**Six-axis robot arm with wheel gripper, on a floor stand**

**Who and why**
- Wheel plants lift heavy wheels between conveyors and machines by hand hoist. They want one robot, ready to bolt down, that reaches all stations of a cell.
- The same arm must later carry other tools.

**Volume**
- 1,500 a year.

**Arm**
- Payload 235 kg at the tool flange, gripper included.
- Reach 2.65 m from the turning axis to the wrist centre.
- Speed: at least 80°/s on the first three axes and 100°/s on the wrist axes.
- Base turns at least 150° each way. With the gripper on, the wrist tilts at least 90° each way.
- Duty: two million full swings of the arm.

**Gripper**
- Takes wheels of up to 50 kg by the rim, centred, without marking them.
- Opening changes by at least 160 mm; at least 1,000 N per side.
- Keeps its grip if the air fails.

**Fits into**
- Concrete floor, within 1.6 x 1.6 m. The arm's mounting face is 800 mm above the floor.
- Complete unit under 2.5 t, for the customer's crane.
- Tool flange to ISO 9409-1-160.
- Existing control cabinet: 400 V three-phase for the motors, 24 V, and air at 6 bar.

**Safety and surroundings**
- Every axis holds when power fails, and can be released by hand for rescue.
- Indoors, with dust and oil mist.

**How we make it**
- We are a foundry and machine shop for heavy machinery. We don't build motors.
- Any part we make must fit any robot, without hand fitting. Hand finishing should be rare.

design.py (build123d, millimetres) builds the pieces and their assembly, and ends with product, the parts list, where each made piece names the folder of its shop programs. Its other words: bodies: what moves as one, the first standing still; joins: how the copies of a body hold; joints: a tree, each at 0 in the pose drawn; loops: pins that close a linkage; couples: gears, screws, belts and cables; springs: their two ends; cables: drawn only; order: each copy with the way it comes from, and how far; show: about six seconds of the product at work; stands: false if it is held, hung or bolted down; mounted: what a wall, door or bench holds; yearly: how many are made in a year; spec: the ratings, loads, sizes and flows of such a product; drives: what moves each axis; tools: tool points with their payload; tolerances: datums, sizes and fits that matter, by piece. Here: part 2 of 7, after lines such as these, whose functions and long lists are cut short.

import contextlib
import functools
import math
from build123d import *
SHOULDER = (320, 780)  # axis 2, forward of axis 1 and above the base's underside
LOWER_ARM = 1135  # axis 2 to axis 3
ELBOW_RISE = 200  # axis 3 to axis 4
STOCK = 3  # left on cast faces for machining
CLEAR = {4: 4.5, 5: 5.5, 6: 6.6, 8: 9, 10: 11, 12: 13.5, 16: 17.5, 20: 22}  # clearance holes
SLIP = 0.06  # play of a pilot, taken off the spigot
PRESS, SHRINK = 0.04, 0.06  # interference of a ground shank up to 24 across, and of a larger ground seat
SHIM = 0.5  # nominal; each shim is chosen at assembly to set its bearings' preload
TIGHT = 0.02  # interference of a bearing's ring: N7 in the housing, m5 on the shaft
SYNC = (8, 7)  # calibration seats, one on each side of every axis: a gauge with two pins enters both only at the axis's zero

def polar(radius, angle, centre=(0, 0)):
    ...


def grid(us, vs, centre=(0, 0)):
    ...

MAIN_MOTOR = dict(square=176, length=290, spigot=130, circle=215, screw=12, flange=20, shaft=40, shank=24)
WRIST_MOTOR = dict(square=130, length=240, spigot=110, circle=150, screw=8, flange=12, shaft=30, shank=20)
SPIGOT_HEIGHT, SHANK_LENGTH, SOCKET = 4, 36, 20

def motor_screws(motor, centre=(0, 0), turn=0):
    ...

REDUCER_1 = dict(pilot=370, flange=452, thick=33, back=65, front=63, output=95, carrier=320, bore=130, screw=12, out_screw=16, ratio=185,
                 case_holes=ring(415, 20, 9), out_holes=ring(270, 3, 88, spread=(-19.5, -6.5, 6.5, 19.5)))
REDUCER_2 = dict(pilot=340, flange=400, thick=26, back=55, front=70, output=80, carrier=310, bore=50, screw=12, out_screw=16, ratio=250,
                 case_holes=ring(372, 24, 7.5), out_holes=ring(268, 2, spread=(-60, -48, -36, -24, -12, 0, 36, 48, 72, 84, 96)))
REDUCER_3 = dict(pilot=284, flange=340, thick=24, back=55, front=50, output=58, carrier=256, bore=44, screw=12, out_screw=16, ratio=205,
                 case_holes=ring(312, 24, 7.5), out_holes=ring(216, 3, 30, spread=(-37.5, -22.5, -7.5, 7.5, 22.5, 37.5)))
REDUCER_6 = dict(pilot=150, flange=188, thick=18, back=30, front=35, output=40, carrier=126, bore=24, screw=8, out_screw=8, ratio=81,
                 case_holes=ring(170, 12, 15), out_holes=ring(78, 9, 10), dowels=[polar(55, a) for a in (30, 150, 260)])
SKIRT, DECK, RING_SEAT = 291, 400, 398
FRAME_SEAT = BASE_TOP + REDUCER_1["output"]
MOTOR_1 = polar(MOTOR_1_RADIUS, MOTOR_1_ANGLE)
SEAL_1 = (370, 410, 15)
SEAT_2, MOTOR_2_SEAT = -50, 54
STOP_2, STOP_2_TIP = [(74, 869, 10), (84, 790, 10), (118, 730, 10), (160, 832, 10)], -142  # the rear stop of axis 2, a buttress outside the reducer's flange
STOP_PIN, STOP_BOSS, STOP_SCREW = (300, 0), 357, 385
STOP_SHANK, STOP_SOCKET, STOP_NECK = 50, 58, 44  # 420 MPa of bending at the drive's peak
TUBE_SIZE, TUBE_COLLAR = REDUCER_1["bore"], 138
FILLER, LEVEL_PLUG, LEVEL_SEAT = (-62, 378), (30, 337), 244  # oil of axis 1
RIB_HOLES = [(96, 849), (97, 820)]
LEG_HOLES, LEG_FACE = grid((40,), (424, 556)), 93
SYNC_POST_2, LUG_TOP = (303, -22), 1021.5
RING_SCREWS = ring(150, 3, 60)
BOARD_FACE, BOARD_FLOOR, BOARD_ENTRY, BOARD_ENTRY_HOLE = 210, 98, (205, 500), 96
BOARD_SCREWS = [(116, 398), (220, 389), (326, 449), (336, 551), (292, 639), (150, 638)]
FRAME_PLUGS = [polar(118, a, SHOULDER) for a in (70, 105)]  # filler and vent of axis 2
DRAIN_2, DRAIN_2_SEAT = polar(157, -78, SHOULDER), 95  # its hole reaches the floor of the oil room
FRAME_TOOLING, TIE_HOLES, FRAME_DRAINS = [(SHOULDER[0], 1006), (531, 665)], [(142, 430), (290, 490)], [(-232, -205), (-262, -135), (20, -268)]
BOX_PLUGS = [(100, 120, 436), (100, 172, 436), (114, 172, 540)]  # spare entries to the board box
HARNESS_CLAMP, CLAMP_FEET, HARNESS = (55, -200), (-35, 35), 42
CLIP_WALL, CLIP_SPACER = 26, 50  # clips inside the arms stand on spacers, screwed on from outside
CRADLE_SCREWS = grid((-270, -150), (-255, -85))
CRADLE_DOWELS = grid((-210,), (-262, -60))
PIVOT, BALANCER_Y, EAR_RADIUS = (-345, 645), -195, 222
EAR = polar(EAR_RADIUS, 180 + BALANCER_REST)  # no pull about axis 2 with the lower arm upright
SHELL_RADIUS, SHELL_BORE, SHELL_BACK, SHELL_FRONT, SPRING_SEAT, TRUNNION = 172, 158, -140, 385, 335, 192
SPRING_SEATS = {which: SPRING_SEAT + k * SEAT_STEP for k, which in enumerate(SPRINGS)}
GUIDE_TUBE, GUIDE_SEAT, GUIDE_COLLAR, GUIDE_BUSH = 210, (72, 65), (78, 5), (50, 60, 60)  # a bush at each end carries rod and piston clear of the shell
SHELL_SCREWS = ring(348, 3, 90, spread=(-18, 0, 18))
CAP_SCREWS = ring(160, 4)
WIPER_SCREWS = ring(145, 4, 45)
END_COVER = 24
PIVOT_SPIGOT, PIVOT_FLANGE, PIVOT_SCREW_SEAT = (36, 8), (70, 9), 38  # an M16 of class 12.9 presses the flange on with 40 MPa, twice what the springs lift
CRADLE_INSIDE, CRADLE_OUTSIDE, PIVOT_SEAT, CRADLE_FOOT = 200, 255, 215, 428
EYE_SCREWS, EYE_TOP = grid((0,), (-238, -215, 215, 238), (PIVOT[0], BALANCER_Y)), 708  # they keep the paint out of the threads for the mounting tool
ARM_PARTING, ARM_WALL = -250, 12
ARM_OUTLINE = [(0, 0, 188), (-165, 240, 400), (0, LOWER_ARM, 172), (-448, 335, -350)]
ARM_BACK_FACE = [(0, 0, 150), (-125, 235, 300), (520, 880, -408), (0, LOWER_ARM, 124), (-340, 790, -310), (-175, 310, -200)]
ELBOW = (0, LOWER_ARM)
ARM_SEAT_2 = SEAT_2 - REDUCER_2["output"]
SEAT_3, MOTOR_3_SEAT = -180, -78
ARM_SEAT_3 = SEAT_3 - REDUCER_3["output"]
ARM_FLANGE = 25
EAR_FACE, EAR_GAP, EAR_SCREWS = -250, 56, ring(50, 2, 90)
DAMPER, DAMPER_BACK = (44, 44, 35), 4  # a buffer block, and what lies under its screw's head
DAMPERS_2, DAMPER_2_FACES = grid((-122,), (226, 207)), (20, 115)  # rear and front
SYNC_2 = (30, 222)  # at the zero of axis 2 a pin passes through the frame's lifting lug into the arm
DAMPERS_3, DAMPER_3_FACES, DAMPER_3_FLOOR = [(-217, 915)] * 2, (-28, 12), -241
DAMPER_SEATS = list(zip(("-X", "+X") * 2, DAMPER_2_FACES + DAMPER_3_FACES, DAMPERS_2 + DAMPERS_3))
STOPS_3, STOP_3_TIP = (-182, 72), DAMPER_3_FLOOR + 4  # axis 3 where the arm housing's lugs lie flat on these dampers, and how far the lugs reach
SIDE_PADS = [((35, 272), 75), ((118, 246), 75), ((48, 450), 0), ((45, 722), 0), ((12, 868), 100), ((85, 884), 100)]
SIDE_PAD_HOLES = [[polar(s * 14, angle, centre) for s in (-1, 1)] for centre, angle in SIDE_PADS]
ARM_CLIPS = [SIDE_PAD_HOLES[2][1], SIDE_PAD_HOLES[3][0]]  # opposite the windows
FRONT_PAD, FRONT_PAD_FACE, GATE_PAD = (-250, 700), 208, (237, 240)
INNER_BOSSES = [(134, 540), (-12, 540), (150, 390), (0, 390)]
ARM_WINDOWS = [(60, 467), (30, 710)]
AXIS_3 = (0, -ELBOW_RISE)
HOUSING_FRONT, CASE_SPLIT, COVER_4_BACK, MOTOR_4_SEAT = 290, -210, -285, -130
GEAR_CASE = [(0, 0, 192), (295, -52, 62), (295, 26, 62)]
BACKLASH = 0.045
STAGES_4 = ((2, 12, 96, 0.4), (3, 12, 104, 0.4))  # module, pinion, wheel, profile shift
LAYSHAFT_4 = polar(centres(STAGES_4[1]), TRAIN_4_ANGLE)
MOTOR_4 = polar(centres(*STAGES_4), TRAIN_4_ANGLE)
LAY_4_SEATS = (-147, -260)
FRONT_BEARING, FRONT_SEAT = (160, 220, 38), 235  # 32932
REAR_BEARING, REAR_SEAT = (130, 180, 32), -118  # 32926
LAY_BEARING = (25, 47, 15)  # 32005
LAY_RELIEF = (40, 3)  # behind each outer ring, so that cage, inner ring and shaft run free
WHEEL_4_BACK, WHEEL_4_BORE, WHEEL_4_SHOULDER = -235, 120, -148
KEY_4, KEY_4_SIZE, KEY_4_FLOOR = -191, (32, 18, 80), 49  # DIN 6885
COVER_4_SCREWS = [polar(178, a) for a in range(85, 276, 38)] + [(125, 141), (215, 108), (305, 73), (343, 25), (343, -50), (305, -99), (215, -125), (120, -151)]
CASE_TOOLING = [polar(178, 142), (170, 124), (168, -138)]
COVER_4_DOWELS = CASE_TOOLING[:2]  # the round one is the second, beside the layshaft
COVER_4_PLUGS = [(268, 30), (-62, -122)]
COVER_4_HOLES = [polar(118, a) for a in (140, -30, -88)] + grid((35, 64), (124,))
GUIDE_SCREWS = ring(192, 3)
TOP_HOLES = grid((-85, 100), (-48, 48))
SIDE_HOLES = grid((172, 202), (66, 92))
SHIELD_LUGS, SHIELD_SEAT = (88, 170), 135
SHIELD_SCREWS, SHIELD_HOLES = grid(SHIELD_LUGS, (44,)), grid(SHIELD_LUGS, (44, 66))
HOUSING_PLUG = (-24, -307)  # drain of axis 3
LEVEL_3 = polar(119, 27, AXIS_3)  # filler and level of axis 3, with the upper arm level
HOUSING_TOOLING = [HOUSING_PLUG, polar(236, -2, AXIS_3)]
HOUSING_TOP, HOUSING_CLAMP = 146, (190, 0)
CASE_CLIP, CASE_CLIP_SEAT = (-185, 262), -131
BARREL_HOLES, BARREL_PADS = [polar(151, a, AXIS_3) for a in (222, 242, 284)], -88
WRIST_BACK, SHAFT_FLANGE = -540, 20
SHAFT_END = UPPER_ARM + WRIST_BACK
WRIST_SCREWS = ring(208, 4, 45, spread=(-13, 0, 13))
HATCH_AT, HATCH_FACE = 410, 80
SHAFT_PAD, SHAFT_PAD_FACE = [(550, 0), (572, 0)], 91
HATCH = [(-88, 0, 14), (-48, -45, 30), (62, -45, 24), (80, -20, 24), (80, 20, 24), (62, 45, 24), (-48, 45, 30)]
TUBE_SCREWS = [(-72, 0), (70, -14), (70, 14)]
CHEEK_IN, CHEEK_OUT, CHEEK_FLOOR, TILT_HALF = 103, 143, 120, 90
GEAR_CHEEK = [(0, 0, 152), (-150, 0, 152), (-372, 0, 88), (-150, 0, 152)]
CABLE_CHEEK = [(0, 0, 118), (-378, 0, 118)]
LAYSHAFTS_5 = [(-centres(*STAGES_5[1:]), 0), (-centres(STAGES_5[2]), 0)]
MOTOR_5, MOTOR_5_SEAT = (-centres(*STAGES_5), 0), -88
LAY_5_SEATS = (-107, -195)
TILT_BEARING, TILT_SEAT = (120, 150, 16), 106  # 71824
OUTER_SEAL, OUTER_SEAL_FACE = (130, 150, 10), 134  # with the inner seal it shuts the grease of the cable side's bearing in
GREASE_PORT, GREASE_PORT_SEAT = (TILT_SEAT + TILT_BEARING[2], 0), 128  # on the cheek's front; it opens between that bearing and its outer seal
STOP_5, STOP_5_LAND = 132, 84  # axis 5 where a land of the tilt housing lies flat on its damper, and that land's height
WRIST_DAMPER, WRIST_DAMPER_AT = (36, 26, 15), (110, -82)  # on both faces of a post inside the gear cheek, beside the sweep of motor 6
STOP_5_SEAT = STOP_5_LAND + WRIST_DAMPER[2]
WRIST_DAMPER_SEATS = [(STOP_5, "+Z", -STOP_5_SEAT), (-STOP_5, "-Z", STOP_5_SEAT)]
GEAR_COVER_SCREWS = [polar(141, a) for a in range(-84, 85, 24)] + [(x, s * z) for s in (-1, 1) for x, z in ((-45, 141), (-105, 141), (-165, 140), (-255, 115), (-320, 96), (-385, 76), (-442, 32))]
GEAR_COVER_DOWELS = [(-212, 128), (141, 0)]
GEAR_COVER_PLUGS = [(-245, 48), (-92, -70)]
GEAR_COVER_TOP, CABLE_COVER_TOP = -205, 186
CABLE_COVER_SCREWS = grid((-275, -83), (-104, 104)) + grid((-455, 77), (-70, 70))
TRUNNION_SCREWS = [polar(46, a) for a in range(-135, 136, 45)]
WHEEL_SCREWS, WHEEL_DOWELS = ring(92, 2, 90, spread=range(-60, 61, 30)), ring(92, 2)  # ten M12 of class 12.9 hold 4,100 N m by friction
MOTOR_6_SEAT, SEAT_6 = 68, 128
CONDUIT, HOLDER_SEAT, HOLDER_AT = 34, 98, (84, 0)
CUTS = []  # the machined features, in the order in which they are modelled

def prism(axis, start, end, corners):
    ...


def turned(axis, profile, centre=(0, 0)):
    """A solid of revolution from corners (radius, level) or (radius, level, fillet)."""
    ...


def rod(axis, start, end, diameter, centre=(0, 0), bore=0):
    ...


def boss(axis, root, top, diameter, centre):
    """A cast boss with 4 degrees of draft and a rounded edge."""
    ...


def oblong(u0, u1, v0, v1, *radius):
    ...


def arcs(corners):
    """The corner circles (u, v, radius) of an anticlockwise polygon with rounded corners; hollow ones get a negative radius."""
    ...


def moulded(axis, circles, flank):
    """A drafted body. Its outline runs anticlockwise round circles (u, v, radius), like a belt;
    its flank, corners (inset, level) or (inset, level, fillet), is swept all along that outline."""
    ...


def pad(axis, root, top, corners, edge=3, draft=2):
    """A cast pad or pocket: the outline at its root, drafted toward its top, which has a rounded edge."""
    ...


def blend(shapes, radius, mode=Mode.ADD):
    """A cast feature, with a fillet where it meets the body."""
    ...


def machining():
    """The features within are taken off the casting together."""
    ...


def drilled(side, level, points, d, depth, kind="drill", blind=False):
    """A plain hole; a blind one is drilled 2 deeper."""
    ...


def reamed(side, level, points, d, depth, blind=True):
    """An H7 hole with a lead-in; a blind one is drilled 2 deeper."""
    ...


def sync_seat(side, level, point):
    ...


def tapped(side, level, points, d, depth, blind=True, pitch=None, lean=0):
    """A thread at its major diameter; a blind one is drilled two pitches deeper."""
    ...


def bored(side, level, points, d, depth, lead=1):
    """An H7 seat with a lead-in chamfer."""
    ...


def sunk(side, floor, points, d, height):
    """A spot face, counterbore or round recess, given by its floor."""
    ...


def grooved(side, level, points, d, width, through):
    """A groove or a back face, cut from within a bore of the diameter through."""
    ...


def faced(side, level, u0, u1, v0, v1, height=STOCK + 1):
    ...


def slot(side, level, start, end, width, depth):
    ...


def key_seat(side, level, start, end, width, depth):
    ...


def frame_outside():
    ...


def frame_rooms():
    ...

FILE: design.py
def make_frame():
    with BuildPart() as frame:
        add(frame_outside())
        add(frame_rooms(), mode=Mode.SUBTRACT)
        with machining():
            drilled("-Y", -70, FRAME_TOOLING, 8, 72, "jig")
            drilled("+Y", BOARD_FLOOR, TIE_HOLES, 8, 23, "jig")
            tapped("+Y", BOARD_FLOOR, TIE_HOLES, 10, 10, pitch=1)  # plugged, since they lead into the board box
            drilled("+Z", 378, FRAME_DRAINS, 8, 74, "jig")
            sunk("-Z", SKIRT, [(0, 0)], 490, 4)
            sunk("-Z", 302, [(0, 0)], 440, 12)
            bored("-Z", 302, [(0, 0)], SEAL_1[1], SEAL_1[2])
            sunk("-Z", FRAME_SEAT - 4, [(0, 0)], 380, 4)
            bored("-Z", FRAME_SEAT - 4, [(0, 0)], REDUCER_1["carrier"], 4)
            tapped("-Z", FRAME_SEAT, REDUCER_1["out_holes"], 16, 30)
            sunk("-Z", STOP_BOSS, [STOP_PIN], 64, 6)
            bored("-Z", STOP_BOSS, [STOP_PIN], STOP_SHANK, STOP_SOCKET)
            faced("+Z", DECK, -380, -70, -330, 60)
            faced("+Z", DECK, -320, 10, -20, 280)
            faced("+Z", DECK, -60, 130, -250, -150)
            bored("+Z", DECK, [MOTOR_1], MAIN_MOTOR["spigot"], 10)
            sunk("+Z", FRAME_SEAT - 8, [MOTOR_1], 50, 50)
            tapped("+Z", DECK, motor_screws(MAIN_MOTOR, MOTOR_1, 45), 12, 19)
            tapped("+Z", DECK, CRADLE_SCREWS, 16, 32)
            reamed("+Z", DECK, CRADLE_DOWELS, 16, 21)
            bored("+Z", RING_SEAT, [(0, 0)], TUBE_SIZE, 39, 1.5)
            tapped("+Z", RING_SEAT, RING_SCREWS, 6, 14)
            tapped("+Z", DECK, grid(CLAMP_FEET, (0,), HARNESS_CLAMP), 6, 14)
            sunk("-Y", SEAT_2, [SHOULDER], 404, SEAT_2 - STOP_2_TIP + 2)
            bored("-Y", SEAT_2, [SHOULDER], REDUCER_2["pilot"], 57)
            tapped("-Y", SEAT_2, [(SHOULDER[0] + u, SHOULDER[1] + v) for u, v in REDUCER_2["case_holes"]], 12, 28)
            sunk("+Y", MOTOR_2_SEAT, [SHOULDER], 240, 4)
            bored("+Y", MOTOR_2_SEAT, [SHOULDER], MAIN_MOTOR["spigot"], 27)
            tapped("+Y", MOTOR_2_SEAT, motor_screws(MAIN_MOTOR, SHOULDER), 12, 18)
            sunk("+Y", MOTOR_2_SEAT, FRAME_PLUGS, 28, 4)
            tapped("+Y", MOTOR_2_SEAT, FRAME_PLUGS, 20, 26, False, 1.5)
            sunk("+Y", DRAIN_2_SEAT, [DRAIN_2], 28, 3)
            drilled("+Y", DRAIN_2_SEAT + 1, [DRAIN_2], 18.5, 74, "jig", True)
            tapped("+Y", DRAIN_2_SEAT, [DRAIN_2], 20, 16, pitch=1.5)
            faced("+Y", BOARD_FACE, 80, 400, 372, 680)
            tapped("+Y", BOARD_FACE, BOARD_SCREWS, 6, 14)
            for x, *p in BOX_PLUGS:
                tapped("-X", x, [tuple(p)], 20, 34, False, 1.5)
            tapped("+X", 358, [(0, STOP_SCREW)], 10, 40, False)
            drilled("-Y", -52, FRAME_TOOLING[:1], 16, 58)
            sunk("+Y", LEVEL_SEAT, [LEVEL_PLUG, FILLER], 28, 2)
            tapped("+Y", LEVEL_SEAT, [LEVEL_PLUG], 20, 24, False, 1.5)
            tapped("+Y", LEVEL_SEAT, [FILLER], 20, 43, False, 1.5)
            tapped("+Y", 0, RIB_HOLES, 6, 10)
            tapped("-X", LEG_FACE, LEG_HOLES, 8, 12)
            tapped("+Z", LUG_TOP, [SYNC_POST_2], 8, 13)
            sync_seat("-X", -245, (0, SKIRT + 8))
            reamed("-Y", -52, [(SHOULDER[0] + SYNC_2[0], SHOULDER[1] + SYNC_2[1])], SYNC[0], 58, False)
    return frame.part


# ======== Balancer ========
CRADLE_SIDE = [(*PIVOT, 68), (-288, DECK + 15, 18), (-128, DECK + 15, 18), (-122, 508, -70)]


@functools.cache
def cradle_outside():
    left, right = BALANCER_Y + CRADLE_OUTSIDE + STOCK, BALANCER_Y - CRADLE_OUTSIDE - STOCK
    with BuildPart() as body:
        add(moulded("Y", CRADLE_SIDE, [(13, right), (4.5, right, 7), (0, BALANCER_Y), (4.5, left, 7), (13, left)]))
        add(prism("Z", DECK - STOCK, DECK + 14, oblong(-292, -124, -298, 54, 4)))  # foot
        add(prism("X", -450, 0, [(-285, 380), (-298, 405, 20), (-425, 470, 70), (-462, 560), (-520, 560), (-520, 380)]), mode=Mode.SUBTRACT)
        add(prism("Z", 380, 700, [(-60, -106), (-60, 100), (-266, 100)]), mode=Mode.SUBTRACT)  # room for motor 1
        blend([boss("Y", -425, -470, 28, p) for p in ((-322, 562), (-278, 562), (-300, 506), (-250, 506))], 4)
    return body.part


@functools.cache
def cradle_rooms():
    left, right = BALANCER_Y + CRADLE_INSIDE, BALANCER_Y - CRADLE_INSIDE
    return [prism("X", -440, -70, [(left, 740), (right, 740), (right, 505, 80), (-290, CRADLE_FOOT + STOCK, 60), (left, CRADLE_FOOT + STOCK, 60)])]


def make_cradle():
    with BuildPart() as cradle:
        add(cradle_outside())
        add(cradle_rooms(), mode=Mode.SUBTRACT)
        with machining():
            faced("-Z", DECK, -360, -60, -360, 120)
            drilled("-Z", DECK, CRADLE_SCREWS, CLEAR[16], 34)
            reamed("-Z", DECK, CRADLE_DOWELS, 16, 21)
            sunk("+Z", CRADLE_FOOT, CRADLE_SCREWS, 30, 8)
            sunk("+Z", EYE_TOP, EYE_SCREWS, 11, 3)
            tapped("+Z", EYE_TOP, EYE_SCREWS, 6, 10)
            for side, s in (("+Y", 1), ("-Y", -1)):
                face = BALANCER_Y + s * CRADLE_OUTSIDE
                sunk(side, face, [PIVOT], 120, 4)
                bored(side, face, [PIVOT], 90 - TIGHT, CRADLE_OUTSIDE - PIVOT_SEAT)
                bored(side, BALANCER_Y + s * PIVOT_SEAT, [PIVOT], 80, 16)
                grooved(side, BALANCER_Y + s * (PIVOT_SEAT + 26.15), [PIVOT], 93.5, 3.15, 90)  # DIN 472, 90 x 3
            tapped("-Y", -470, ((-322, 562), (-278, 562), (-300, 506), (-250, 506)), 12, 20)  # for the fork-lift pockets
    return cradle.part


GUIDE_BORE = [(d / 2, SHELL_FRONT - depth) for d, depth in ((GUIDE_COLLAR[0] + 1, 0), (GUIDE_COLLAR[0] + 1, GUIDE_COLLAR[1]), (GUIDE_SEAT[0] + 1, GUIDE_COLLAR[1]),
                                                            (GUIDE_SEAT[0], GUIDE_COLLAR[1] + 0.5), (GUIDE_SEAT[0], GUIDE_SEAT[1] + 1))]  # H7
SHELL_FLANGE = [c for k in range(3) for c in [*[(*p, 21) for p in SHELL_SCREWS[3 * k:3 * k + 3]], (*polar(30, 150 + 120 * k), 150)]]


@functools.cache
def shell_outside():
    with BuildPart() as body:
        add(turned("X", [(0, -130), (SHELL_RADIUS, -130), (SHELL_RADIUS, 350, 14), (146, 354, 5), (143, 366, 6), (114, 369, 4), (111, SHELL_FRONT + STOCK, 2), (0, SHELL_FRONT + STOCK)]))
        add(moulded("X", SHELL_FLANGE, [(0, SHELL_BACK - STOCK), (0, -120, 5), (19, -103)]))
        add([pad("Y", s * 150, s * 186, oblong(-12, 12, -67, 67, 8), 2) for s in (-1, 1)])  # lugs above and below each boss
        blend([boss("Y", s * 150, s * (TRUNNION + STOCK), 100, (0, 0)) for s in (-1, 1)], 8)
        blend(moulded("Y", arcs([(20, 160, 8), (125, 160, 8), (92, 204, 12), (52, 204, 12)]), [(4, -10), (0.4, -10, 3), (0, 0), (0.4, 10, 3), (4, 10)]), 8)  # lifting eye
    return body.part


@functools.cache
def shell_rooms():
    """At the front a step centres each spring."""
    core = GUIDE_SEAT[0] / 2 - STOCK
    first, second, third = SPRING_SEATS.values()
    return [turned("X", [(0, -220), (SHELL_BORE, -220), (SHELL_BORE, 315, 3), (152.5, 321, 3), (152, first, 1.5), (123.5, first, 1.5), (123, second, 1.5), (97.5, second, 1.5),
                         (97, third, 1.5), (55, third, 8), (52, 320, 3), (core, 320), (core, 440), (0, 440)])]


def make_balancer_shell():
    floor = TRUNNION - PIVOT_SPIGOT[1] - 1
    with BuildPart() as shell:
        add(shell_outside())
        add(shell_rooms(), mode=Mode.SUBTRACT)
        faced("-X", SHELL_BACK, -260, 260, -260, 260)
        tapped("-X", SHELL_BACK, SHELL_SCREWS, 12, 19)
        add(turned("X", [(0, SHELL_FRONT + 5), (130, SHELL_FRONT + 5), (130, SHELL_FRONT), *GUIDE_BORE, (0, GUIDE_BORE[-1][1])]), mode=Mode.SUBTRACT)  # turned
        tapped("+X", SHELL_FRONT, WIPER_SCREWS, 8, 16)
        for side, s in (("+Y", 1), ("-Y", -1)):
            sunk(side, s * TRUNNION, [(0, 0)], 106, 4)
            bored(side, s * TRUNNION, [(0, 0)], PIVOT_SPIGOT[0], TRUNNION - floor, 0.5)
            tapped(side, s * floor, [(0, 0)], 16, floor - SHELL_BORE + 1, False)
        drilled("+Y", 10, [(72, 187)], 16, 20)
    return shell.part


@functools.cache
def end_cover_outside():
    with BuildPart() as body:
        add(moulded("X", SHELL_FLANGE, [(0, SHELL_BACK + STOCK), (1, SHELL_BACK - END_COVER - 2, 7), (10, SHELL_BACK - END_COVER - 2)]))
    return body.part


def end_cover_rooms():
    return [turned("X", [(0, -115), (149, -115), (150, SHELL_BACK + STOCK), (148, -148, 6), (62, -148), (61, -190), (0, -190)])]


def make_balancer_cover():
    back = SHELL_BACK - END_COVER
    with BuildPart() as cover:
        add(end_cover_outside())
        add(end_cover_rooms(), mode=Mode.SUBTRACT)
        add(rod("X", back, SHELL_BACK, 420), mode=Mode.INTERSECT)  # faced on the lathe
        drilled("-X", back, SHELL_SCREWS, CLEAR[12], END_COVER)
        tapped("-X", back, CAP_SCREWS, 8, 16, False)
    return cover.part


# ======== Lower arm ========
def arm_skin(wall=0):
    """The lower arm's beam, or with a wall the room inside it: a drafted dog-leg, bevelled on both sides and sliced off toward each eye."""
    with BuildPart() as beam:
        add(moulded("Y", ARM_OUTLINE, [(wall + 7, -450), (wall, ARM_PARTING), (wall + 5, -110)]))
        back = moulded("Y", ARM_BACK_FACE, [(22, wall), (0.45 * wall, wall, 30 - wall), (-130 + 1.3 * wall, 150), (-140, 400)])
        add(back.rotate(Axis.X, 3.4).moved(Pos(0, -372, 0)), mode=Mode.INTERSECT)
        belly = moulded("Y", ARM_OUTLINE, [(70, -wall), (48 + 0.3 * wall, -wall, 36 - wall), (-30 + 1.8 * wall, -52), (-40, -400)])
        add(belly.rotate(Axis.X, 4.1).moved(Pos(0, -140, 0)), mode=Mode.INTERSECT)
        for crease, turn, slope, way in (((90, -390, 250), 17, 0.33, -1), ((50, -428, 880), -8, 0.29, 1)):
            wedge = prism("X", -400, 400, [(wall - 12, -way * 150), (wall, 0, 350), (wall + 520 * slope, way * 520), (-200, way * 520), (-200, -way * 150)])
            add(wedge.rotate(Axis.Y, turn).moved(Pos(crease)), mode=Mode.SUBTRACT)
    return beam.part


def front_pocket(grow=0):
    """The recess in the front bevel, under the upper eye."""
    return pad("Y", -430, -338 + grow, oblong(118 - grow, 240, 992 - grow, 1046 + grow, 14 + grow), 5 + grow / 2)


def side_pad_level(height):
    return -round(380 + 0.06 * height)


def inner_boss_level(point):
    return -round(131 + 0.072 * point[1])


@functools.cache
def lower_arm_outside():
    with BuildPart() as body:
        add(arm_skin())
        blend(turned("Y", [(0, -200), (174, -200), (171, ARM_SEAT_2 + 4 + STOCK, 2), (0, ARM_SEAT_2 + 4 + STOCK)]), 8)
        blend(moulded("Y", [(*EAR, 44), (-120, -25, 88)], [(6, EAR_FACE - STOCK), (0.2, EAR_FACE - STOCK, 2), (0, ARM_PARTING), (3, -146, 5), (10, -146)]), 4)
        add(turned("Y", [(0, -190), (292, -190), (262, DAMPER_3_FLOOR, 16), (150, DAMPER_3_FLOOR, 4), (146, ARM_SEAT_3 + 4 + STOCK), (0, ARM_SEAT_3 + 4 + STOCK)], ELBOW), mode=Mode.SUBTRACT)
        blend(front_pocket(), 4, mode=Mode.SUBTRACT)
        for centre, seat, radius in (((0, 0), ARM_SEAT_2, 112), (ELBOW, ARM_SEAT_3, 88)):
            add(turned("Y", [(0, seat + 9), (radius, seat + 9), (radius - 12, seat - 12, 8), (0, seat - 12)], centre), mode=Mode.SUBTRACT)
        blend(pad("X", 226, GATE_PAD[0], oblong(ARM_PARTING - 12, ARM_PARTING + 19, GATE_PAD[1] - 38, GATE_PAD[1] + 38, 6), 2), 8)
        add(prism("X", *DAMPER_2_FACES, [(-175, 178), (-97, 181, 5), (-97, 248, 5), (-175, 290)]))
        add(prism("X", *DAMPER_3_FACES, [(-246, 848), (-200, 848), (-196, 888), (-196, 939, 5), (-246, 942)]))
        for centre, angle in SIDE_PADS:
            top = side_pad_level(centre[1])
            add(moulded("Y", [(*polar(s * 15, angle, centre), 18) for s in (-1, 1)], [(0, top + 19), (2, top, 2), (5, top)]))
        blend(boss("Y", -402, -418, 28, (112, 620)), 8)
        blend([boss("Y", inner_boss_level(p) - 16, inner_boss_level(p), 32, p) for p in INNER_BOSSES], 8)
        add(prism("X", 196, FRONT_PAD_FACE, oblong(FRONT_PAD[0] - 32, FRONT_PAD[0] + 32, FRONT_PAD[1] - 36, FRONT_PAD[1] + 36, 8)))
    return body.part


@functools.cache
def lower_arm_rooms():
    with BuildPart() as room:
        add(arm_skin(ARM_WALL) & prism("X", -300, 300, [(-158, 88), (-158, 745), (-266, 865), (-266, 1080), (-500, 1080), (-500, 88)]))
        add(front_pocket(ARM_WALL), mode=Mode.SUBTRACT)
        for centre, seat, radius in (((0, 0), ARM_SEAT_2, 156), (ELBOW, ARM_SEAT_3, 136)):
            floor = seat - ARM_FLANGE - 2
            add(turned("Y", [(0, floor), (radius, floor, 5), (radius + 3, -470), (0, -470)], centre))
        add([slot("+Y", -120, (x, z - 24), (x, z + 24), 56, 130) for x, z in ARM_WINDOWS])
        add([boss("Y", side_pad_level(p[1]) + 14, side_pad_level(p[1]) + CLIP_WALL, 24, p) for p in ARM_CLIPS], mode=Mode.SUBTRACT)
    with BuildPart() as clevis:
        add(prism("Y", BALANCER_Y - EAR_GAP / 2 - 2, BALANCER_Y + EAR_GAP / 2 + 2, oblong(-310, -100, -150, 75, 20)))
        add(rod("Y", -300, -100, 345), mode=Mode.SUBTRACT)
        add([rod("Y", BALANCER_Y + s * (EAR_GAP / 2 - 2), BALANCER_Y + s * EAR_GAP, 41, EAR) for s in (-1, 1)], mode=Mode.SUBTRACT)  # bosses, faced to the gap
    return [room.part, clevis.part]


def make_lower_arm():
    with BuildPart() as arm:
        add(lower_arm_outside())
        add(lower_arm_rooms(), mode=Mode.SUBTRACT)
        with machining():
            for centre, seat, reducer in (((0, 0), ARM_SEAT_2, REDUCER_2), (ELBOW, ARM_SEAT_3, REDUCER_3)):
                screws = [(centre[0] + u, centre[1] + v) for u, v in reducer["out_holes"]]
                sunk("+Y", seat + 4, [centre], 346, 4)
                bored("+Y", seat + 4, [centre], reducer["carrier"], 4)
                drilled("+Y", seat + 4 + STOCK, screws, CLEAR[16], ARM_FLANGE + 10, "jig")
                grooved("+Y", seat - ARM_FLANGE, screws, 26, 4, CLEAR[16])
            drilled("-Y", EAR_FACE - STOCK, [EAR], 29.5, 108, "jig")
            sunk("-Y", EAR_FACE, [EAR], 68, 7)
            bored("-Y", EAR_FACE, [EAR], 30 - TIGHT, 105)
            for level in (BALANCER_Y - EAR_GAP / 2, BALANCER_Y + EAR_GAP / 2 - 3):
                grooved("-Y", level, [EAR], 44, 3, 30)
            tapped("-Y", EAR_FACE, [(EAR[0] + u, EAR[1] + v) for u, v in EAR_SCREWS], 6, 14)
            for side, level, p in DAMPER_SEATS:
                tapped(side, level, [p], 8, 14)
            for (centre, _), holes in zip(SIDE_PADS, SIDE_PAD_HOLES):
                tapped("-Y", side_pad_level(centre[1]), [p for p in holes if p not in ARM_CLIPS], 8, 10)
            for p in ARM_CLIPS:
                drilled("-Y", side_pad_level(p[1]), [p], CLEAR[8], CLIP_WALL, "jig")
            sync_seat("+Y", -97, SYNC_2)
            sync_seat("-X", -172, (-260, LOWER_ARM))
            for p in INNER_BOSSES:
                tapped("+Y", inner_boss_level(p), [p], 12, 13)
            tapped("+X", FRONT_PAD_FACE, [FRONT_PAD], 8, 22, False)
    return arm.part


# ======== Arm housing ========
def stop_lug(angle, face):
    """It covers the whole of the damper that stands on this face of the lower arm, when axis 3 is at this angle; the draft takes back 2."""
    way = 1 if face > 0 else -1
    corners = [(*polar(face + way * (DAMPER[2] - 2 + behind), angle, polar(out, angle - 90, AXIS_3)), 8) for out, behind in ((130, 0), (250, 0), (234, 40), (105, 62))]
    room = turned("Y", [(0, -104), (170, -104), (262, -168), (262, -245), (192, -245), (180, SEAT_3 - 1), (0, SEAT_3 - 1)], AXIS_3)
    return pad("Y", -100, STOP_3_TIP, corners[::way], 2, 1) & room


@functools.cache
def housing_outside():
    with BuildPart() as body:
        add(turned("X", [(0, -150), (140, -150), (140, -133), (128, -120, 20), (128, 270, 10), (119, HOUSING_FRONT + STOCK), (0, HOUSING_FRONT + STOCK)]))
        blend(prism("Y", -100, 200, [(-118, -200), (-112, -104, 12), (112, -104, 20), (190, -200)]), 8, mode=Mode.SUBTRACT)  # flat over motor 3
        add(moulded("X", GEAR_CASE, [(0, CASE_SPLIT - STOCK), (0, -165, 14), (30, -133, 10), (38, -133)]))
        blend(turned("Y", [(0, SEAT_3 - STOCK), (171, SEAT_3 - STOCK), (173, -122, 24), (146, -90, 10), (0, -90)], AXIS_3), 4)  # barrel of reducer 3
        add(moulded("Y", arcs([(-120, -100, 30), (90, -300, 30), (262, -70, 30), (200, 20, 30), (-120, 20, 30)]), [(22, -122), (1, -122, 18), (0, -92)]))  # web up to the tube
        for angle, face in zip(STOPS_3, DAMPER_3_FACES):
            add(stop_lug(angle, face))
        add(pad("Y", -95, MOTOR_3_SEAT + STOCK, oblong(-91, 91, -291, -113, 14), 2))
        add(pad("X", -140, MOTOR_4_SEAT + STOCK, oblong(MOTOR_4[0] - 68, MOTOR_4[0] + 68, MOTOR_4[1] - 68, MOTOR_4[1] + 68, 14), 2) + prism("X", -170, -140, oblong(MOTOR_4[0] - 68, MOTOR_4[0] + 68, MOTOR_4[1] - 68, MOTOR_4[1] + 68, 14)))
        add([pad("Z", 100, HOUSING_TOP + STOCK, oblong(-140, 130, y - 15, y + 15, 8), 2) for y in (-48, 48)])  # rails for an extra load
        blend(pad("Z", 100, HOUSING_TOP + STOCK, oblong(HOUSING_CLAMP[0] - 48, HOUSING_CLAMP[0] + 48, -20, 20, 8), 2), 8)
        blend([boss("X", -170, -139, 21, p) for p in CASE_TOOLING], 4)
        blend(pad("Y", -60, -126, oblong(157, 217, 50, 108, 8), 2), 8)
        add(pad("Y", 55, 102, oblong(28, 48, 60, 141, 7), 3))  # lug for a dress pack
        add([pad("Y", 90, SHIELD_SEAT, oblong(x - 13, x + 13, 31, 79, 11), 2) for x in SHIELD_LUGS])
        add(prism("Y", CASE_CLIP[1] - 50, CASE_CLIP[1] + 14, oblong(CASE_CLIP[0] - 15, CASE_CLIP[0] + 15, CASE_CLIP_SEAT, -108, 4)))
        add([moulded("Y", [(*p, 14) for p in BARREL_HOLES[:2]], [(0, -116), (1.5, BARREL_PADS, 2), (5, BARREL_PADS)]), boss("Y", -116, BARREL_PADS, 24, BARREL_HOLES[2])])
    return body.part


@functools.cache
def housing_rooms():
    with BuildPart() as room:
        add(turned("X", [(0, -200), (87, -200), (87, -121), (83, -121), (83, -105, 4), (114, -95, 10), (114, 205, 10), (102, 218, 4), (102, FRONT_SEAT + STOCK), (107, FRONT_SEAT + STOCK), (107, 360), (0, 360)]))
        add(prism("Y", -120, 120, [(-110, -200), (-100, -90), (118, -90, 20), (205, -200)]), mode=Mode.SUBTRACT)
        add(moulded("X", GEAR_CASE, [(27, -270), (28, -162, 8), (40, -148, 6), (46, -148)]) - boss("X", -140, -161, 68, LAYSHAFT_4))
    return [room.part, turned("Y", [(0, -240), (137, -240), (139, -121, 3), (130, -104, 4), (62, -104), (62, -60), (0, -60)], AXIS_3)]


def make_arm_housing():
    with BuildPart() as housing:
        add(housing_outside())
        add(housing_rooms(), mode=Mode.SUBTRACT)
        with machining():
            drilled("-X", CASE_SPLIT - STOCK, CASE_TOOLING, 7, 75, "jig")
            drilled("+Y", -90, HOUSING_TOOLING[:1], 8, 15, "jig")
            drilled("-Y", STOP_3_TIP, HOUSING_TOOLING[1:], 8, 93, "jig")
            faced("-X", CASE_SPLIT, -260, 420, -220, 220)
            bored("-X", -148, [(0, 0)], REAR_BEARING[1] - TIGHT, 30)
            bored("-X", -161, [LAYSHAFT_4], LAY_BEARING[1] - TIGHT, 14)
            sunk("-X", LAY_4_SEATS[0] + LAY_RELIEF[1], [LAYSHAFT_4], *LAY_RELIEF)
            tapped("-X", CASE_SPLIT, COVER_4_SCREWS, 10, 24)
            reamed("-X", CASE_SPLIT, COVER_4_DOWELS, 8, 13)
            faced("+X", HOUSING_FRONT, -180, 180, -180, 180)
            bored("+X", HOUSING_FRONT, [(0, 0)], FRONT_BEARING[1] - TIGHT, HOUSING_FRONT - FRONT_SEAT)
            sunk("+X", MOTOR_4_SEAT, [MOTOR_4], 190, 4)
            bored("+X", MOTOR_4_SEAT, [MOTOR_4], WRIST_MOTOR["spigot"], 8)
            sunk("+X", -150, [MOTOR_4], 44, 14)
            tapped("+X", MOTOR_4_SEAT, motor_screws(WRIST_MOTOR, MOTOR_4), 8, 12)
            sunk("-Y", SEAT_3, [AXIS_3], 346, 4)
            bored("-Y", SEAT_3, [AXIS_3], REDUCER_3["pilot"], 57)
            tapped("-Y", SEAT_3, [(u, v - ELBOW_RISE) for u, v in REDUCER_3["case_holes"]], 12, 25)
            tapped("-Y", -126, SIDE_HOLES, 8, 12)
            faced("+Y", MOTOR_3_SEAT, -104, 116, -360, -112)
            bored("+Y", MOTOR_3_SEAT, [AXIS_3], MAIN_MOTOR["spigot"], 27)
            tapped("+Y", MOTOR_3_SEAT, motor_screws(MAIN_MOTOR, AXIS_3), 12, 18)
            tapped("+Y", -90, [HOUSING_PLUG, LEVEL_3], 20, 15, False, 1.5)
            faced("+Z", HOUSING_TOP, -128, 250, -90, 90)
            tapped("+Z", HOUSING_TOP, TOP_HOLES, 12, 20)
            tapped("+Z", HOUSING_TOP, grid(CLAMP_FEET, (0,), HOUSING_CLAMP), 6, 14)
            tapped("-Z", CASE_CLIP_SEAT, [CASE_CLIP], 8, 16)
            tapped("+Y", BARREL_PADS, BARREL_HOLES, 8, 10)
            tapped("+Y", SHIELD_SEAT, SHIELD_HOLES, 8, 12)
            drilled("+X", 48, [(86, 127)], CLEAR[8], 20, "jig")
            sync_seat("-X", -173, (-140, -ELBOW_RISE))
            sync_seat("+Z", 128, (260, 0))
    return housing.part


@functools.cache
def gear_cover_4_outside():
    with BuildPart() as body:
        add(moulded("X", GEAR_CASE, [(0, CASE_SPLIT + STOCK), (2, -252, 14), (32, COVER_4_BACK - 1, 10), (40, COVER_4_BACK - 1)]))
        room = moulded("X", GEAR_CASE, [(26, -200), (28, -256, 10), (44, -274, 6), (50, -274)])
        add(room - boss("X", -280, -246, 68, LAYSHAFT_4) - boss("X", -280, -264, 214, (0, 0)), mode=Mode.SUBTRACT)
    return body.part

def make_gear_cover_4():
    with BuildPart() as cover:
        add(gear_cover_4_outside())
        with machining():
            faced("+X", CASE_SPLIT, -260, 420, -220, 220)
            bored("+X", -246, [LAYSHAFT_4], LAY_BEARING[1] - TIGHT, 14 + SHIM)
            sunk("+X", LAY_4_SEATS[1] - SHIM - LAY_RELIEF[1], [LAYSHAFT_4], *LAY_RELIEF)
            drilled("+X", CASE_SPLIT, COVER_4_SCREWS, CLEAR[10], 62)
            reamed("+X", CASE_SPLIT, COVER_4_DOWELS, 8, 13)
            sunk("-X", COVER_4_BACK, [(0, 0)], 222, 2)
            sunk("-X", -263, [(0, 0)], 116, 23)
            bored("-X", COVER_4_BACK, [(0, 0)], 130, 14)
            sunk("-X", -240, COVER_4_SCREWS, 19, 45)
            tapped("-X", COVER_4_BACK, GUIDE_SCREWS, 8, 14)
            sunk("-X", COVER_4_BACK, COVER_4_PLUGS, 28, 2)
            tapped("-X", COVER_4_BACK, COVER_4_PLUGS, 20, 13, False, 1.5)
            tapped("-X", COVER_4_BACK - 1, COVER_4_HOLES, 5, 6)
    return cover.part


# ======== Arm shaft ========
SHAFT_REAR = [(50.5, -284), (52.5, -280), (52.5, -257), (55, -254.5), (55, -230), (59, -230), ((WHEEL_4_BORE + SHRINK) / 2, -229), ((WHEEL_4_BORE + SHRINK) / 2, WHEEL_4_SHOULDER), (64, WHEEL_4_SHOULDER),
              (65 + TIGHT / 2, -147), (65 + TIGHT / 2, -110), (70, -100), (75, 215), (79, 232), (80 + TIGHT / 2, 233), (80 + TIGHT / 2, 273), (93, 273), (95, 277), (95, 293), (113, 293), (114, 294), (114, 310)]
SHAFT_THREAD = dict(male=True, d=110, pitch=2, **{"from": [-257, 0, 0], "to": [-234, 0, 0]})  # for a KMFE 22 lock nut
SHAFT_FRONT = [(118, SHAFT_END - SHAFT_FLANGE), (118, SHAFT_END - 1), (117, SHAFT_END), (75 - SLIP / 2, SHAFT_END), (75 - SLIP / 2, SHAFT_END + 5), (74, SHAFT_END + 6)]


@functools.cache
def shaft_outside():
    with BuildPart() as body:
        add(turned("X", [(0, -287), (58, -287), (63, -236), (63, -152), (68, -150), (68, -113), (73, -102), (78, 213), (83, 230), (83, 270), (98, 270), (98, 290), (117, 290), (117, 300), (94.5, 306, 6), (94.5, 500, 20), (86, 522, 20),
                         (86, SHAFT_END - SHAFT_FLANGE - 2, 5), (121, SHAFT_END - SHAFT_FLANGE - 2), (121, SHAFT_END + STOCK), (78, SHAFT_END + STOCK), (78, SHAFT_END + 6), (0, SHAFT_END + 6)]))
        for s in (-1, 1):
            seat = arcs([(HATCH_AT + u, v, r) for u, v, r in HATCH])
            add(moulded("Y", seat, [(-2, s * HATCH_FACE), (-16, s * 98)]), mode=Mode.SUBTRACT)
            blend(moulded("Y", [(*p, 19) for p in SHAFT_PAD], [(0, s * 78), (2, s * SHAFT_PAD_FACE, 2), (5, s * SHAFT_PAD_FACE)]), 4)
    return body.part


@functools.cache
def shaft_rooms():
    with BuildPart() as room:
        add(turned("X", [(0, -350), (40, -350), (40, -150, 50), (59, -70, 50), (66, 276, 20), (81, 312, 20), (82, 492, 20), (74, 516, 20), (74, 600, 20), (62, 625, 20), (62, 710), (0, 710)]))
        add([prism("Z", -100, 100, [(296, s * 90), (312, s * 70, 10), (500, s * 70, 10), (520, s * 90)]) for s in (-1, 1)], mode=Mode.SUBTRACT)  # wall behind the hatches
        add(prism("Y", -130, 130, oblong(HATCH_AT - 52, HATCH_AT + 56, -32, 32, 24)))
        add(boss("Y", 80, SHAFT_PAD_FACE - CLIP_WALL, 24, SHAFT_PAD[0]), mode=Mode.SUBTRACT)
    return [room.part]


def make_arm_shaft():
    with BuildPart() as shaft:
        add(shaft_outside())
        add(shaft_rooms(), mode=Mode.SUBTRACT)
        add(turned("X", [(0, -284), *SHAFT_REAR, (114, 600), (93, 600), (93, SHAFT_END - SHAFT_FLANGE), *SHAFT_FRONT, (0, SHAFT_END + 6)]), mode=Mode.INTERSECT)
        drilled("+X", SHAFT_END, WRIST_SCREWS, CLEAR[12], SHAFT_FLANGE)
        reamed("+X", SHAFT_END, [(0, 104)], 8, SHAFT_FLANGE, False)
        width, _, length = KEY_4_SIZE
        key_seat("+Z", KEY_4_FLOOR + 11.5, *grid(((width - length) / 2, (length - width) / 2), (0,), (KEY_4, 0)), width, 11.5)
        sync_seat("+Z", 94.5, (318, 0))
        drilled("+Y", SHAFT_PAD_FACE, SHAFT_PAD[:1], CLEAR[8], CLIP_WALL)
        for side, s in (("+Y", 1), ("-Y", -1)):
            tapped(side, s * HATCH_FACE, [(HATCH_AT + u, v) for u, v in TUBE_SCREWS], 5, 10, False)
            tapped(side, s * SHAFT_PAD_FACE, SHAFT_PAD[1:] if s > 0 else SHAFT_PAD, 8, 10)
    return shaft.part


# ======== Wrist ========
WRIST_BODY = [(-525, 115, 115, 2), (-490, 127, 118, 2.4), (-440, 136, 125, 2.8), (-380, 138, 133, 3), (-310, 138, 141, 3), (-230, 138, 144, 3), (-150, 136, 134, 3), (-70, 132, 112, 3)]  # x, half width, half height, fullness


def wrist_body(rows, wall=0):
    sections = []
    for x, width, height, n in rows:
        angles = [math.radians(a) for a in range(0, 360, 15)]
        radii = [(abs(math.cos(a) / (width - wall)) ** n + abs(math.sin(a) / (height - wall)) ** n) ** (-1 / n) for a in angles]
        sections.append(Wire([Edge.make_spline([Vector(x, r * math.cos(a), r * math.sin(a)) for r, a in zip(radii, angles)], periodic=True, parameters=list(range(len(angles) + 1)))]))
    return Solid.make_loft(sections)


@functools.cache
def fork_outside():
    with BuildPart() as body:
        add(wrist_body(WRIST_BODY))
        blend(prism("Z", -200, 200, oblong(-245, 300, -CHEEK_IN - 2, CHEEK_IN + 2, 70)), 8, mode=Mode.SUBTRACT)
        for s in (-1, 1):
            add(turned("Z", [(0, s * 50), (85, s * 50), (160, s * 170), (0, s * 170)], (-150, 0)) & prism("Z", -200, 200, oblong(-400, 100, -CHEEK_IN - 4, CHEEK_IN + 4)), mode=Mode.SUBTRACT)
        blend(turned("X", [(0, WRIST_BACK - STOCK), (118, WRIST_BACK - STOCK), (118, -512, 3), (0, -512)]), 8)
        for s, cheek in ((-1, GEAR_CHEEK), (1, CABLE_CHEEK)):
            blend(moulded("Y", cheek, [(20, s * CHEEK_IN), (3, s * CHEEK_IN, 14), (0, s * (CHEEK_OUT + STOCK))]), 4)
            blend(turned("Y", [(0, s * 110), (86, s * 110), (78, s * (TILT_HALF + 2), 2), (0, s * (TILT_HALF + 2))]), 8)
        add(boss("Y", -110, -97, 60, LAYSHAFTS_5[1]))  # behind the layshaft's bearing
        apex = (-STOP_5_SEAT / math.sin(math.radians(STOP_5)), 0)
        post = [(*apex, 2), (*polar(48, STOP_5, apex), 4), (-190, 24, 6), (-190, -24, 6), (*polar(48, -STOP_5, apex), 4)]
        add(prism("Y", -110, WRIST_DAMPER_AT[1] + WRIST_DAMPER[1] / 2 + 1, post))  # stop of axis 5
        add(boss("X", 105, GREASE_PORT_SEAT, 26, GREASE_PORT))
    return body.part


@functools.cache
def fork_rooms():
    gears = moulded("Y", GEAR_CHEEK, [(20, -200), (20, -CHEEK_FLOOR, 3), (25, -CHEEK_FLOOR)]) + [rod("Y", -150, -60, 134), rod("Y", -150, MOTOR_5_SEAT + STOCK, 90, MOTOR_5)]
    with BuildPart() as room:
        add(wrist_body(WRIST_BODY[:6], 13) & prism("Y", MOTOR_5_SEAT + STOCK, 105, [(-506, -150), (-325, -150), (-262, -55, 30), (-262, 55, 30), (-325, 150), (-506, 150)]) & prism("Z", -200, 200, [(-600, -120), (-290, -120), (-258, -50), (-258, 50), (-290, 120), (-600, 120)]))
        add(rod("X", -600, -490, 144))
        add([prism("Y", 60, 130, window) for window in (oblong(-466, -298, -72, 72, 24), oblong(-418, -330, -88, 88, 16))])  # for motor 5, and for the cables beside it
        add(moulded("Y", CABLE_CHEEK, [(25, 200), (25, CHEEK_FLOOR, 3), (30, CHEEK_FLOOR)]) - boss("Y", 110, OUTER_SEAL_FACE, 192, (0, 0)))
        add(rod("Y", 60, 150, 133))
    return [gears, room.part]


def make_wrist_fork():
    with BuildPart() as fork:
        add(fork_outside())
        add(fork_rooms(), mode=Mode.SUBTRACT)
        with machining():
            for side, s, mouth in (("-Y", -1, CHEEK_FLOOR), ("+Y", 1, OUTER_SEAL_FACE)):
                faced(side, s * CHEEK_OUT, -540, 200, -180, 180)
                bored(side, s * mouth, [(0, 0)], TILT_BEARING[1] - TIGHT, mouth - TILT_SEAT)
                bored(side, s * TILT_SEAT, [(0, 0)], 140, 15)
            bored("-Y", -CHEEK_FLOOR, LAYSHAFTS_5, LAY_BEARING[1] - TIGHT, 13)
            sunk("-Y", LAY_5_SEATS[0] + LAY_RELIEF[1], LAYSHAFTS_5, *LAY_RELIEF)
            sunk("-Y", MOTOR_5_SEAT + 5, [MOTOR_5], 96, 38)
            grooved("-Y", MOTOR_5_SEAT, [MOTOR_5], 166, 5, 96)
            grooved("-Y", MOTOR_5_SEAT - 5, [MOTOR_5], WRIST_MOTOR["spigot"], 5, 96)
            sunk("-Y", MOTOR_5_SEAT - 22, motor_screws(WRIST_MOTOR, MOTOR_5), CLEAR[8], 34)
            tapped("-Y", MOTOR_5_SEAT - 22, motor_screws(WRIST_MOTOR, MOTOR_5), 8, 22, False)
            tapped("-Y", -CHEEK_OUT, GEAR_COVER_SCREWS, 8, 16)
            reamed("-Y", -CHEEK_OUT, GEAR_COVER_DOWELS, 8, 13)
            tapped("+Y", CHEEK_OUT, CABLE_COVER_SCREWS, 8, 16)
            faced("-X", WRIST_BACK, -180, 180, -180, 180)
            bored("-X", WRIST_BACK, [(0, 0)], 150, 8)
            tapped("-X", WRIST_BACK, WRIST_SCREWS, 12, 23)
            reamed("-X", WRIST_BACK, [(0, 104)], 8, 13)
            sync_seat("-Z", -118, (0, 130))
            tapped("+X", GREASE_PORT_SEAT, [GREASE_PORT], 10, 10, pitch=1)
            drilled("+X", GREASE_PORT_SEAT, [GREASE_PORT], 5, GREASE_PORT_SEAT - TILT_BEARING[1] / 2 + 1)
            for lean, side, level in WRIST_DAMPER_SEATS:
                tapped(side, level, [WRIST_DAMPER_AT], 6, 14, lean=lean)
    return fork.part


@functools.cache
def gear_cover_5_outside():
    with BuildPart() as body:
        add(moulded("Y", GEAR_CHEEK, [(0, STOCK - CHEEK_OUT), (1, -169, 8), (14, -183, 20), (58, GEAR_COVER_TOP, 20), (66, GEAR_COVER_TOP)]))
        add([boss("Y", -185, GEAR_COVER_TOP - 2, d, p) for d, p in zip((76, 94, 34, 34), LAYSHAFTS_5 + GEAR_COVER_PLUGS)])
        blend(turned("Y", [(0, -210), (86, -210), (78, -201, 3), (0, -201)]), 8, mode=Mode.SUBTRACT)
        room = moulded("Y", GEAR_CHEEK, [(19, -135), (20, -155, 8), (28, -176, 8), (60, -193, 12), (68, -193)])  # beyond the main wheel the wall thickens behind the screws' heads
        add(room - [boss("Y", -200, -181, 64, p) for p in LAYSHAFTS_5], mode=Mode.SUBTRACT)
    return body.part


def make_gear_cover_5():
    with BuildPart() as cover:
        add(gear_cover_5_outside())
        with machining():
            faced("+Y", -CHEEK_OUT, -530, 220, -180, 180)
            bored("+Y", -181, LAYSHAFTS_5, LAY_BEARING[1] - TIGHT, 14 + SHIM)
            sunk("+Y", LAY_5_SEATS[1] - SHIM - LAY_RELIEF[1], LAYSHAFTS_5, *LAY_RELIEF)
            drilled("+Y", -CHEEK_OUT, GEAR_COVER_SCREWS, CLEAR[8], 42)
            reamed("+Y", -CHEEK_OUT, GEAR_COVER_DOWELS, 8, 13)
            sunk("-Y", -165, GEAR_COVER_SCREWS, 15, 25)
            sunk("-Y", GEAR_COVER_TOP, GEAR_COVER_PLUGS, 28, 3)
            tapped("-Y", GEAR_COVER_TOP, GEAR_COVER_PLUGS, 20, 16, False, 1.5)
    return cover.part


@functools.cache
def cable_cover_outside():
    with BuildPart() as body:
        add(moulded("Y", CABLE_CHEEK, [(0, CHEEK_OUT + 1 - STOCK), (1, 160, 10), (34, CABLE_COVER_TOP, 12), (42, CABLE_COVER_TOP)]))
        add(prism("Z", -150, 150, [(-520, 172), (-200, 194, 2400), (140, 172), (140, 220), (-520, 220)]), mode=Mode.SUBTRACT)  # crowned along its length
        blend(moulded("Y", arcs([(-442, -62, 60), (-62, -62, 10), (-62, 62, 10), (-442, 62, 60)]), [(-8, 170), (0, CABLE_COVER_TOP + 1, 3), (4, CABLE_COVER_TOP + 1)]), 8)  # raised panel
        add(moulded("Y", CABLE_CHEEK, [(24, 135), (29, 171, 6), (38, 179, 6), (46, 179)]) & prism("Z", -150, 150, [(-520, 166), (-200, 188, 2400), (140, 166), (140, 100), (-520, 100)]), mode=Mode.SUBTRACT)
        add(pad("Y", 160, CABLE_COVER_TOP - 5, oblong(-438, -240, -58, 58, 56), 5, 6), mode=Mode.SUBTRACT)
    return body.part


def make_cable_cover():
    with BuildPart() as cover:
        add(cable_cover_outside())
        faced("-Y", CHEEK_OUT + 1, -560, 180, -150, 150)
        drilled("-Y", CHEEK_OUT + 1, CABLE_COVER_SCREWS, CLEAR[8], 32)
        sunk("+Y", 156, CABLE_COVER_SCREWS, 18, 25)
        sunk("+Y", 164, grid((-180,), (-104, 104)), 12, 20)  # notches to lift it by
        sunk("+Y", CABLE_COVER_TOP - 2, grid((-104,), (-34, 34)), 18, 4)  # seats and threads for a dress pack's bracket
        tapped("+Y", CABLE_COVER_TOP + 1, grid((-80,), (-40, 40)), 6, 9, False)
    return cover.part


@functools.cache
def tilt_outside():
    with BuildPart() as body:
        add(turned("X", [(0, 45), (84, 45, 4), (89, 68, 20), (96, 92, 20), (96, SEAT_6 + STOCK), (0, SEAT_6 + STOCK)]))
        blend(moulded("Y", [(0, 0, 68), (88, -62, 22), (88, 62, 22)], [(9, -TILT_HALF - STOCK), (2, -TILT_HALF - STOCK, 6), (0, 0), (2, TILT_HALF + STOCK, 6), (9, TILT_HALF + STOCK)]), 8)
        blend(pad("Z", 76, HOLDER_SEAT + 2, oblong(HOLDER_AT[0] - 15, HOLDER_AT[0] + 15, -40, 40, 8), 2), 4)
        add(prism("X", 89, SEAT_6 + STOCK, oblong(-95, -30, -STOP_5_LAND, STOP_5_LAND, 3)))  # lands for the dampers
    return body.part


@functools.cache
def tilt_rooms():
    with BuildPart() as room:
        add(prism("X", 40, MOTOR_6_SEAT + 1, oblong(-70, 70, -70, 70, 34)) - prism("X", MOTOR_6_SEAT - STOCK, 70, oblong(-60, 60, -66, 66, 25)))
        add(prism("Y", -70, 70, oblong(-110, 45, -110, 110, 8)))
        add(turned("X", [(0, 50), (52, 50), (52, 83), (68, 83, 3), (72, 96), (72, 180), (0, 180)]))
        add(prism("Y", 60, 100, oblong(-110, -10, -21, 21, 6)))  # cable way through the ear
    return [room.part]


def make_tilt_housing():
    with BuildPart() as housing:
        add(tilt_outside())
        add(tilt_rooms(), mode=Mode.SUBTRACT)
        with machining():
            faced("+X", SEAT_6, -160, 160, -160, 160)
            bored("+X", SEAT_6, [(0, 0)], REDUCER_6["pilot"], 31)
            tapped("+X", SEAT_6, REDUCER_6["case_holes"], 8, 15)
            faced("-X", MOTOR_6_SEAT, -61, 61, -67, 67)
            bored("-X", MOTOR_6_SEAT, [(0, 0)], WRIST_MOTOR["spigot"], 16)
            tapped("-X", MOTOR_6_SEAT, motor_screws(WRIST_MOTOR), 8, 12)
            for side, s in (("-Y", -1), ("+Y", 1)):
                faced(side, s * TILT_HALF, -110, 108, -120, 120, 8)
                bored(side, s * TILT_HALF, [(0, 0)], 60, 23)
            tapped("+Y", TILT_HALF, TRUNNION_SCREWS, 10, 22, False)
            tapped("-Y", -TILT_HALF, WHEEL_SCREWS, 12, 22, False)
            reamed("-Y", -TILT_HALF, WHEEL_DOWELS, 12, 13)
            sync_seat("-Z", -96, (116, 0))
            faced("+Z", HOLDER_SEAT, 0, 160, -70, 70)
            tapped("+Z", HOLDER_SEAT, grid((0,), (-29, 29), HOLDER_AT), 5, 10)
            sunk("-Z", -90, [(88, 0)], 16, 8)
            tapped("-Z", -90, [(88, 0)], 10, 24, False, 1)
            tapped("-Z", -90, [(70, 0)], 8, 10)
    return housing.part


def involute_teeth(module, count, shift):
    """The outline of a spur gear, 20 degrees, with a tooth on +x."""
    pitch, pressure = module * count / 2, math.radians(20)
    base, tip, root = pitch * math.cos(pressure), pitch + module * (1 + shift), pitch - module * (1.25 - shift)

    def half(radius):
        roll = math.acos(min(1, base / radius))
        return math.degrees((math.pi / 2 + 2 * shift * math.tan(pressure) - BACKLASH / 2) / count + math.tan(pressure) - pressure - math.tan(roll) + roll)

    start = max(base, root)
    radii = [root] * (root < base - 0.05) + [start + (tip - start) * k / 4 for k in range(5)]
    edges = []
    for a in (k * 360 / count for k in range(count)):
        edges.append(Edge.make_spline([Vector(polar(r, a - half(r))) for r in radii]))
        edges.append(Edge.make_three_point_arc(*(polar(tip, a + s * half(tip)) for s in (-1, 0, 1))))
        edges.append(Edge.make_spline([Vector(polar(r, a + half(r))) for r in radii[::-1]]))
        edges.append(Edge.make_line(polar(root, a + half(root)), polar(root, a + 360 / count - half(root))))
    return Face(Wire(edges))


def pinion_of(stage):
    return stage[0], stage[1], stage[3]


def wheel_of(stage):
    return stage[0], stage[2], -stage[3]


def tip_radius(module, count, shift):
    return round(module * (count / 2 + 1 + shift), 2)


def lathed(outside, inside=()):
    """A turned body about z: its outside and its bore, each as corners (radius, z) from the lower end up."""
    CUTS.append(dict(kind="turn", outside=list(outside), inside=list(inside)))
    add(turned("Z", [*outside, *(inside[::-1] or [(0, outside[-1][1]), (0, outside[0][1])])]))


def recessed(end, profile):
    """A blind recess turned into one end: corners (radius, z) from its mouth to the rim of its floor."""
    CUTS.append(dict(kind="recess", end=end, profile=profile))
    add(turned("Z", [(0, profile[0][1]), *profile, (0, profile[-1][1])]), mode=Mode.SUBTRACT)


def ring_grooves(levels, root, width, outside):
    CUTS.append(dict(kind="ring grooves", levels=levels, root=root, width=width, outside=outside))
    add([rod("Z", z - width / 2, z + width / 2, outside, bore=root) for z in levels], mode=Mode.SUBTRACT)


def hobbed(gear, start, end):
    CUTS.append(dict(kind="hob", gear=gear, start=start, end=end))
    gaps = Face(Wire.make_circle(tip_radius(*gear) + 1), [involute_teeth(*gear).outer_wire()])
    extrude(gaps.moved(Pos(0, 0, start)), end - start, (0, 0, 1), mode=Mode.SUBTRACT)


def keyway(width, reach, start, end):
    CUTS.append(dict(kind="broach", width=width, reach=reach, start=start, end=end))
    add(prism("Z", start, end, oblong(0, reach, -width / 2, width / 2)), mode=Mode.SUBTRACT)


def plain_bore(diameter, start, end, lead=0.5):
    return [(diameter / 2 + lead, start), (diameter / 2, start + lead), (diameter / 2, end - lead), (diameter / 2 + lead, end)]


def make_motor_pinion():
    """z = 0 is the motor's flange; the shank is shrunk into the motor's shaft."""
    gear, shank = pinion_of(STAGES_4[0]), (WRIST_MOTOR["shank"] + PRESS) / 2
    with BuildPart() as pinion:
        lathed([(shank - 0.5, SPIGOT_HEIGHT - SHANK_LENGTH + 1), (shank, SPIGOT_HEIGHT - SHANK_LENGTH + 3), (shank, SPIGOT_HEIGHT), (12.5, SPIGOT_HEIGHT), (12.5, 10), (10, 20),
                (10, 36), (tip_radius(*gear), 36), (tip_radius(*gear), 60)])
        hobbed(gear, 36, 60)
    return pinion.part


JOURNAL, TILT_JOURNAL = (LAY_BEARING[0] + TIGHT) / 2, (TILT_BEARING[0] + TIGHT) / 2  # radii
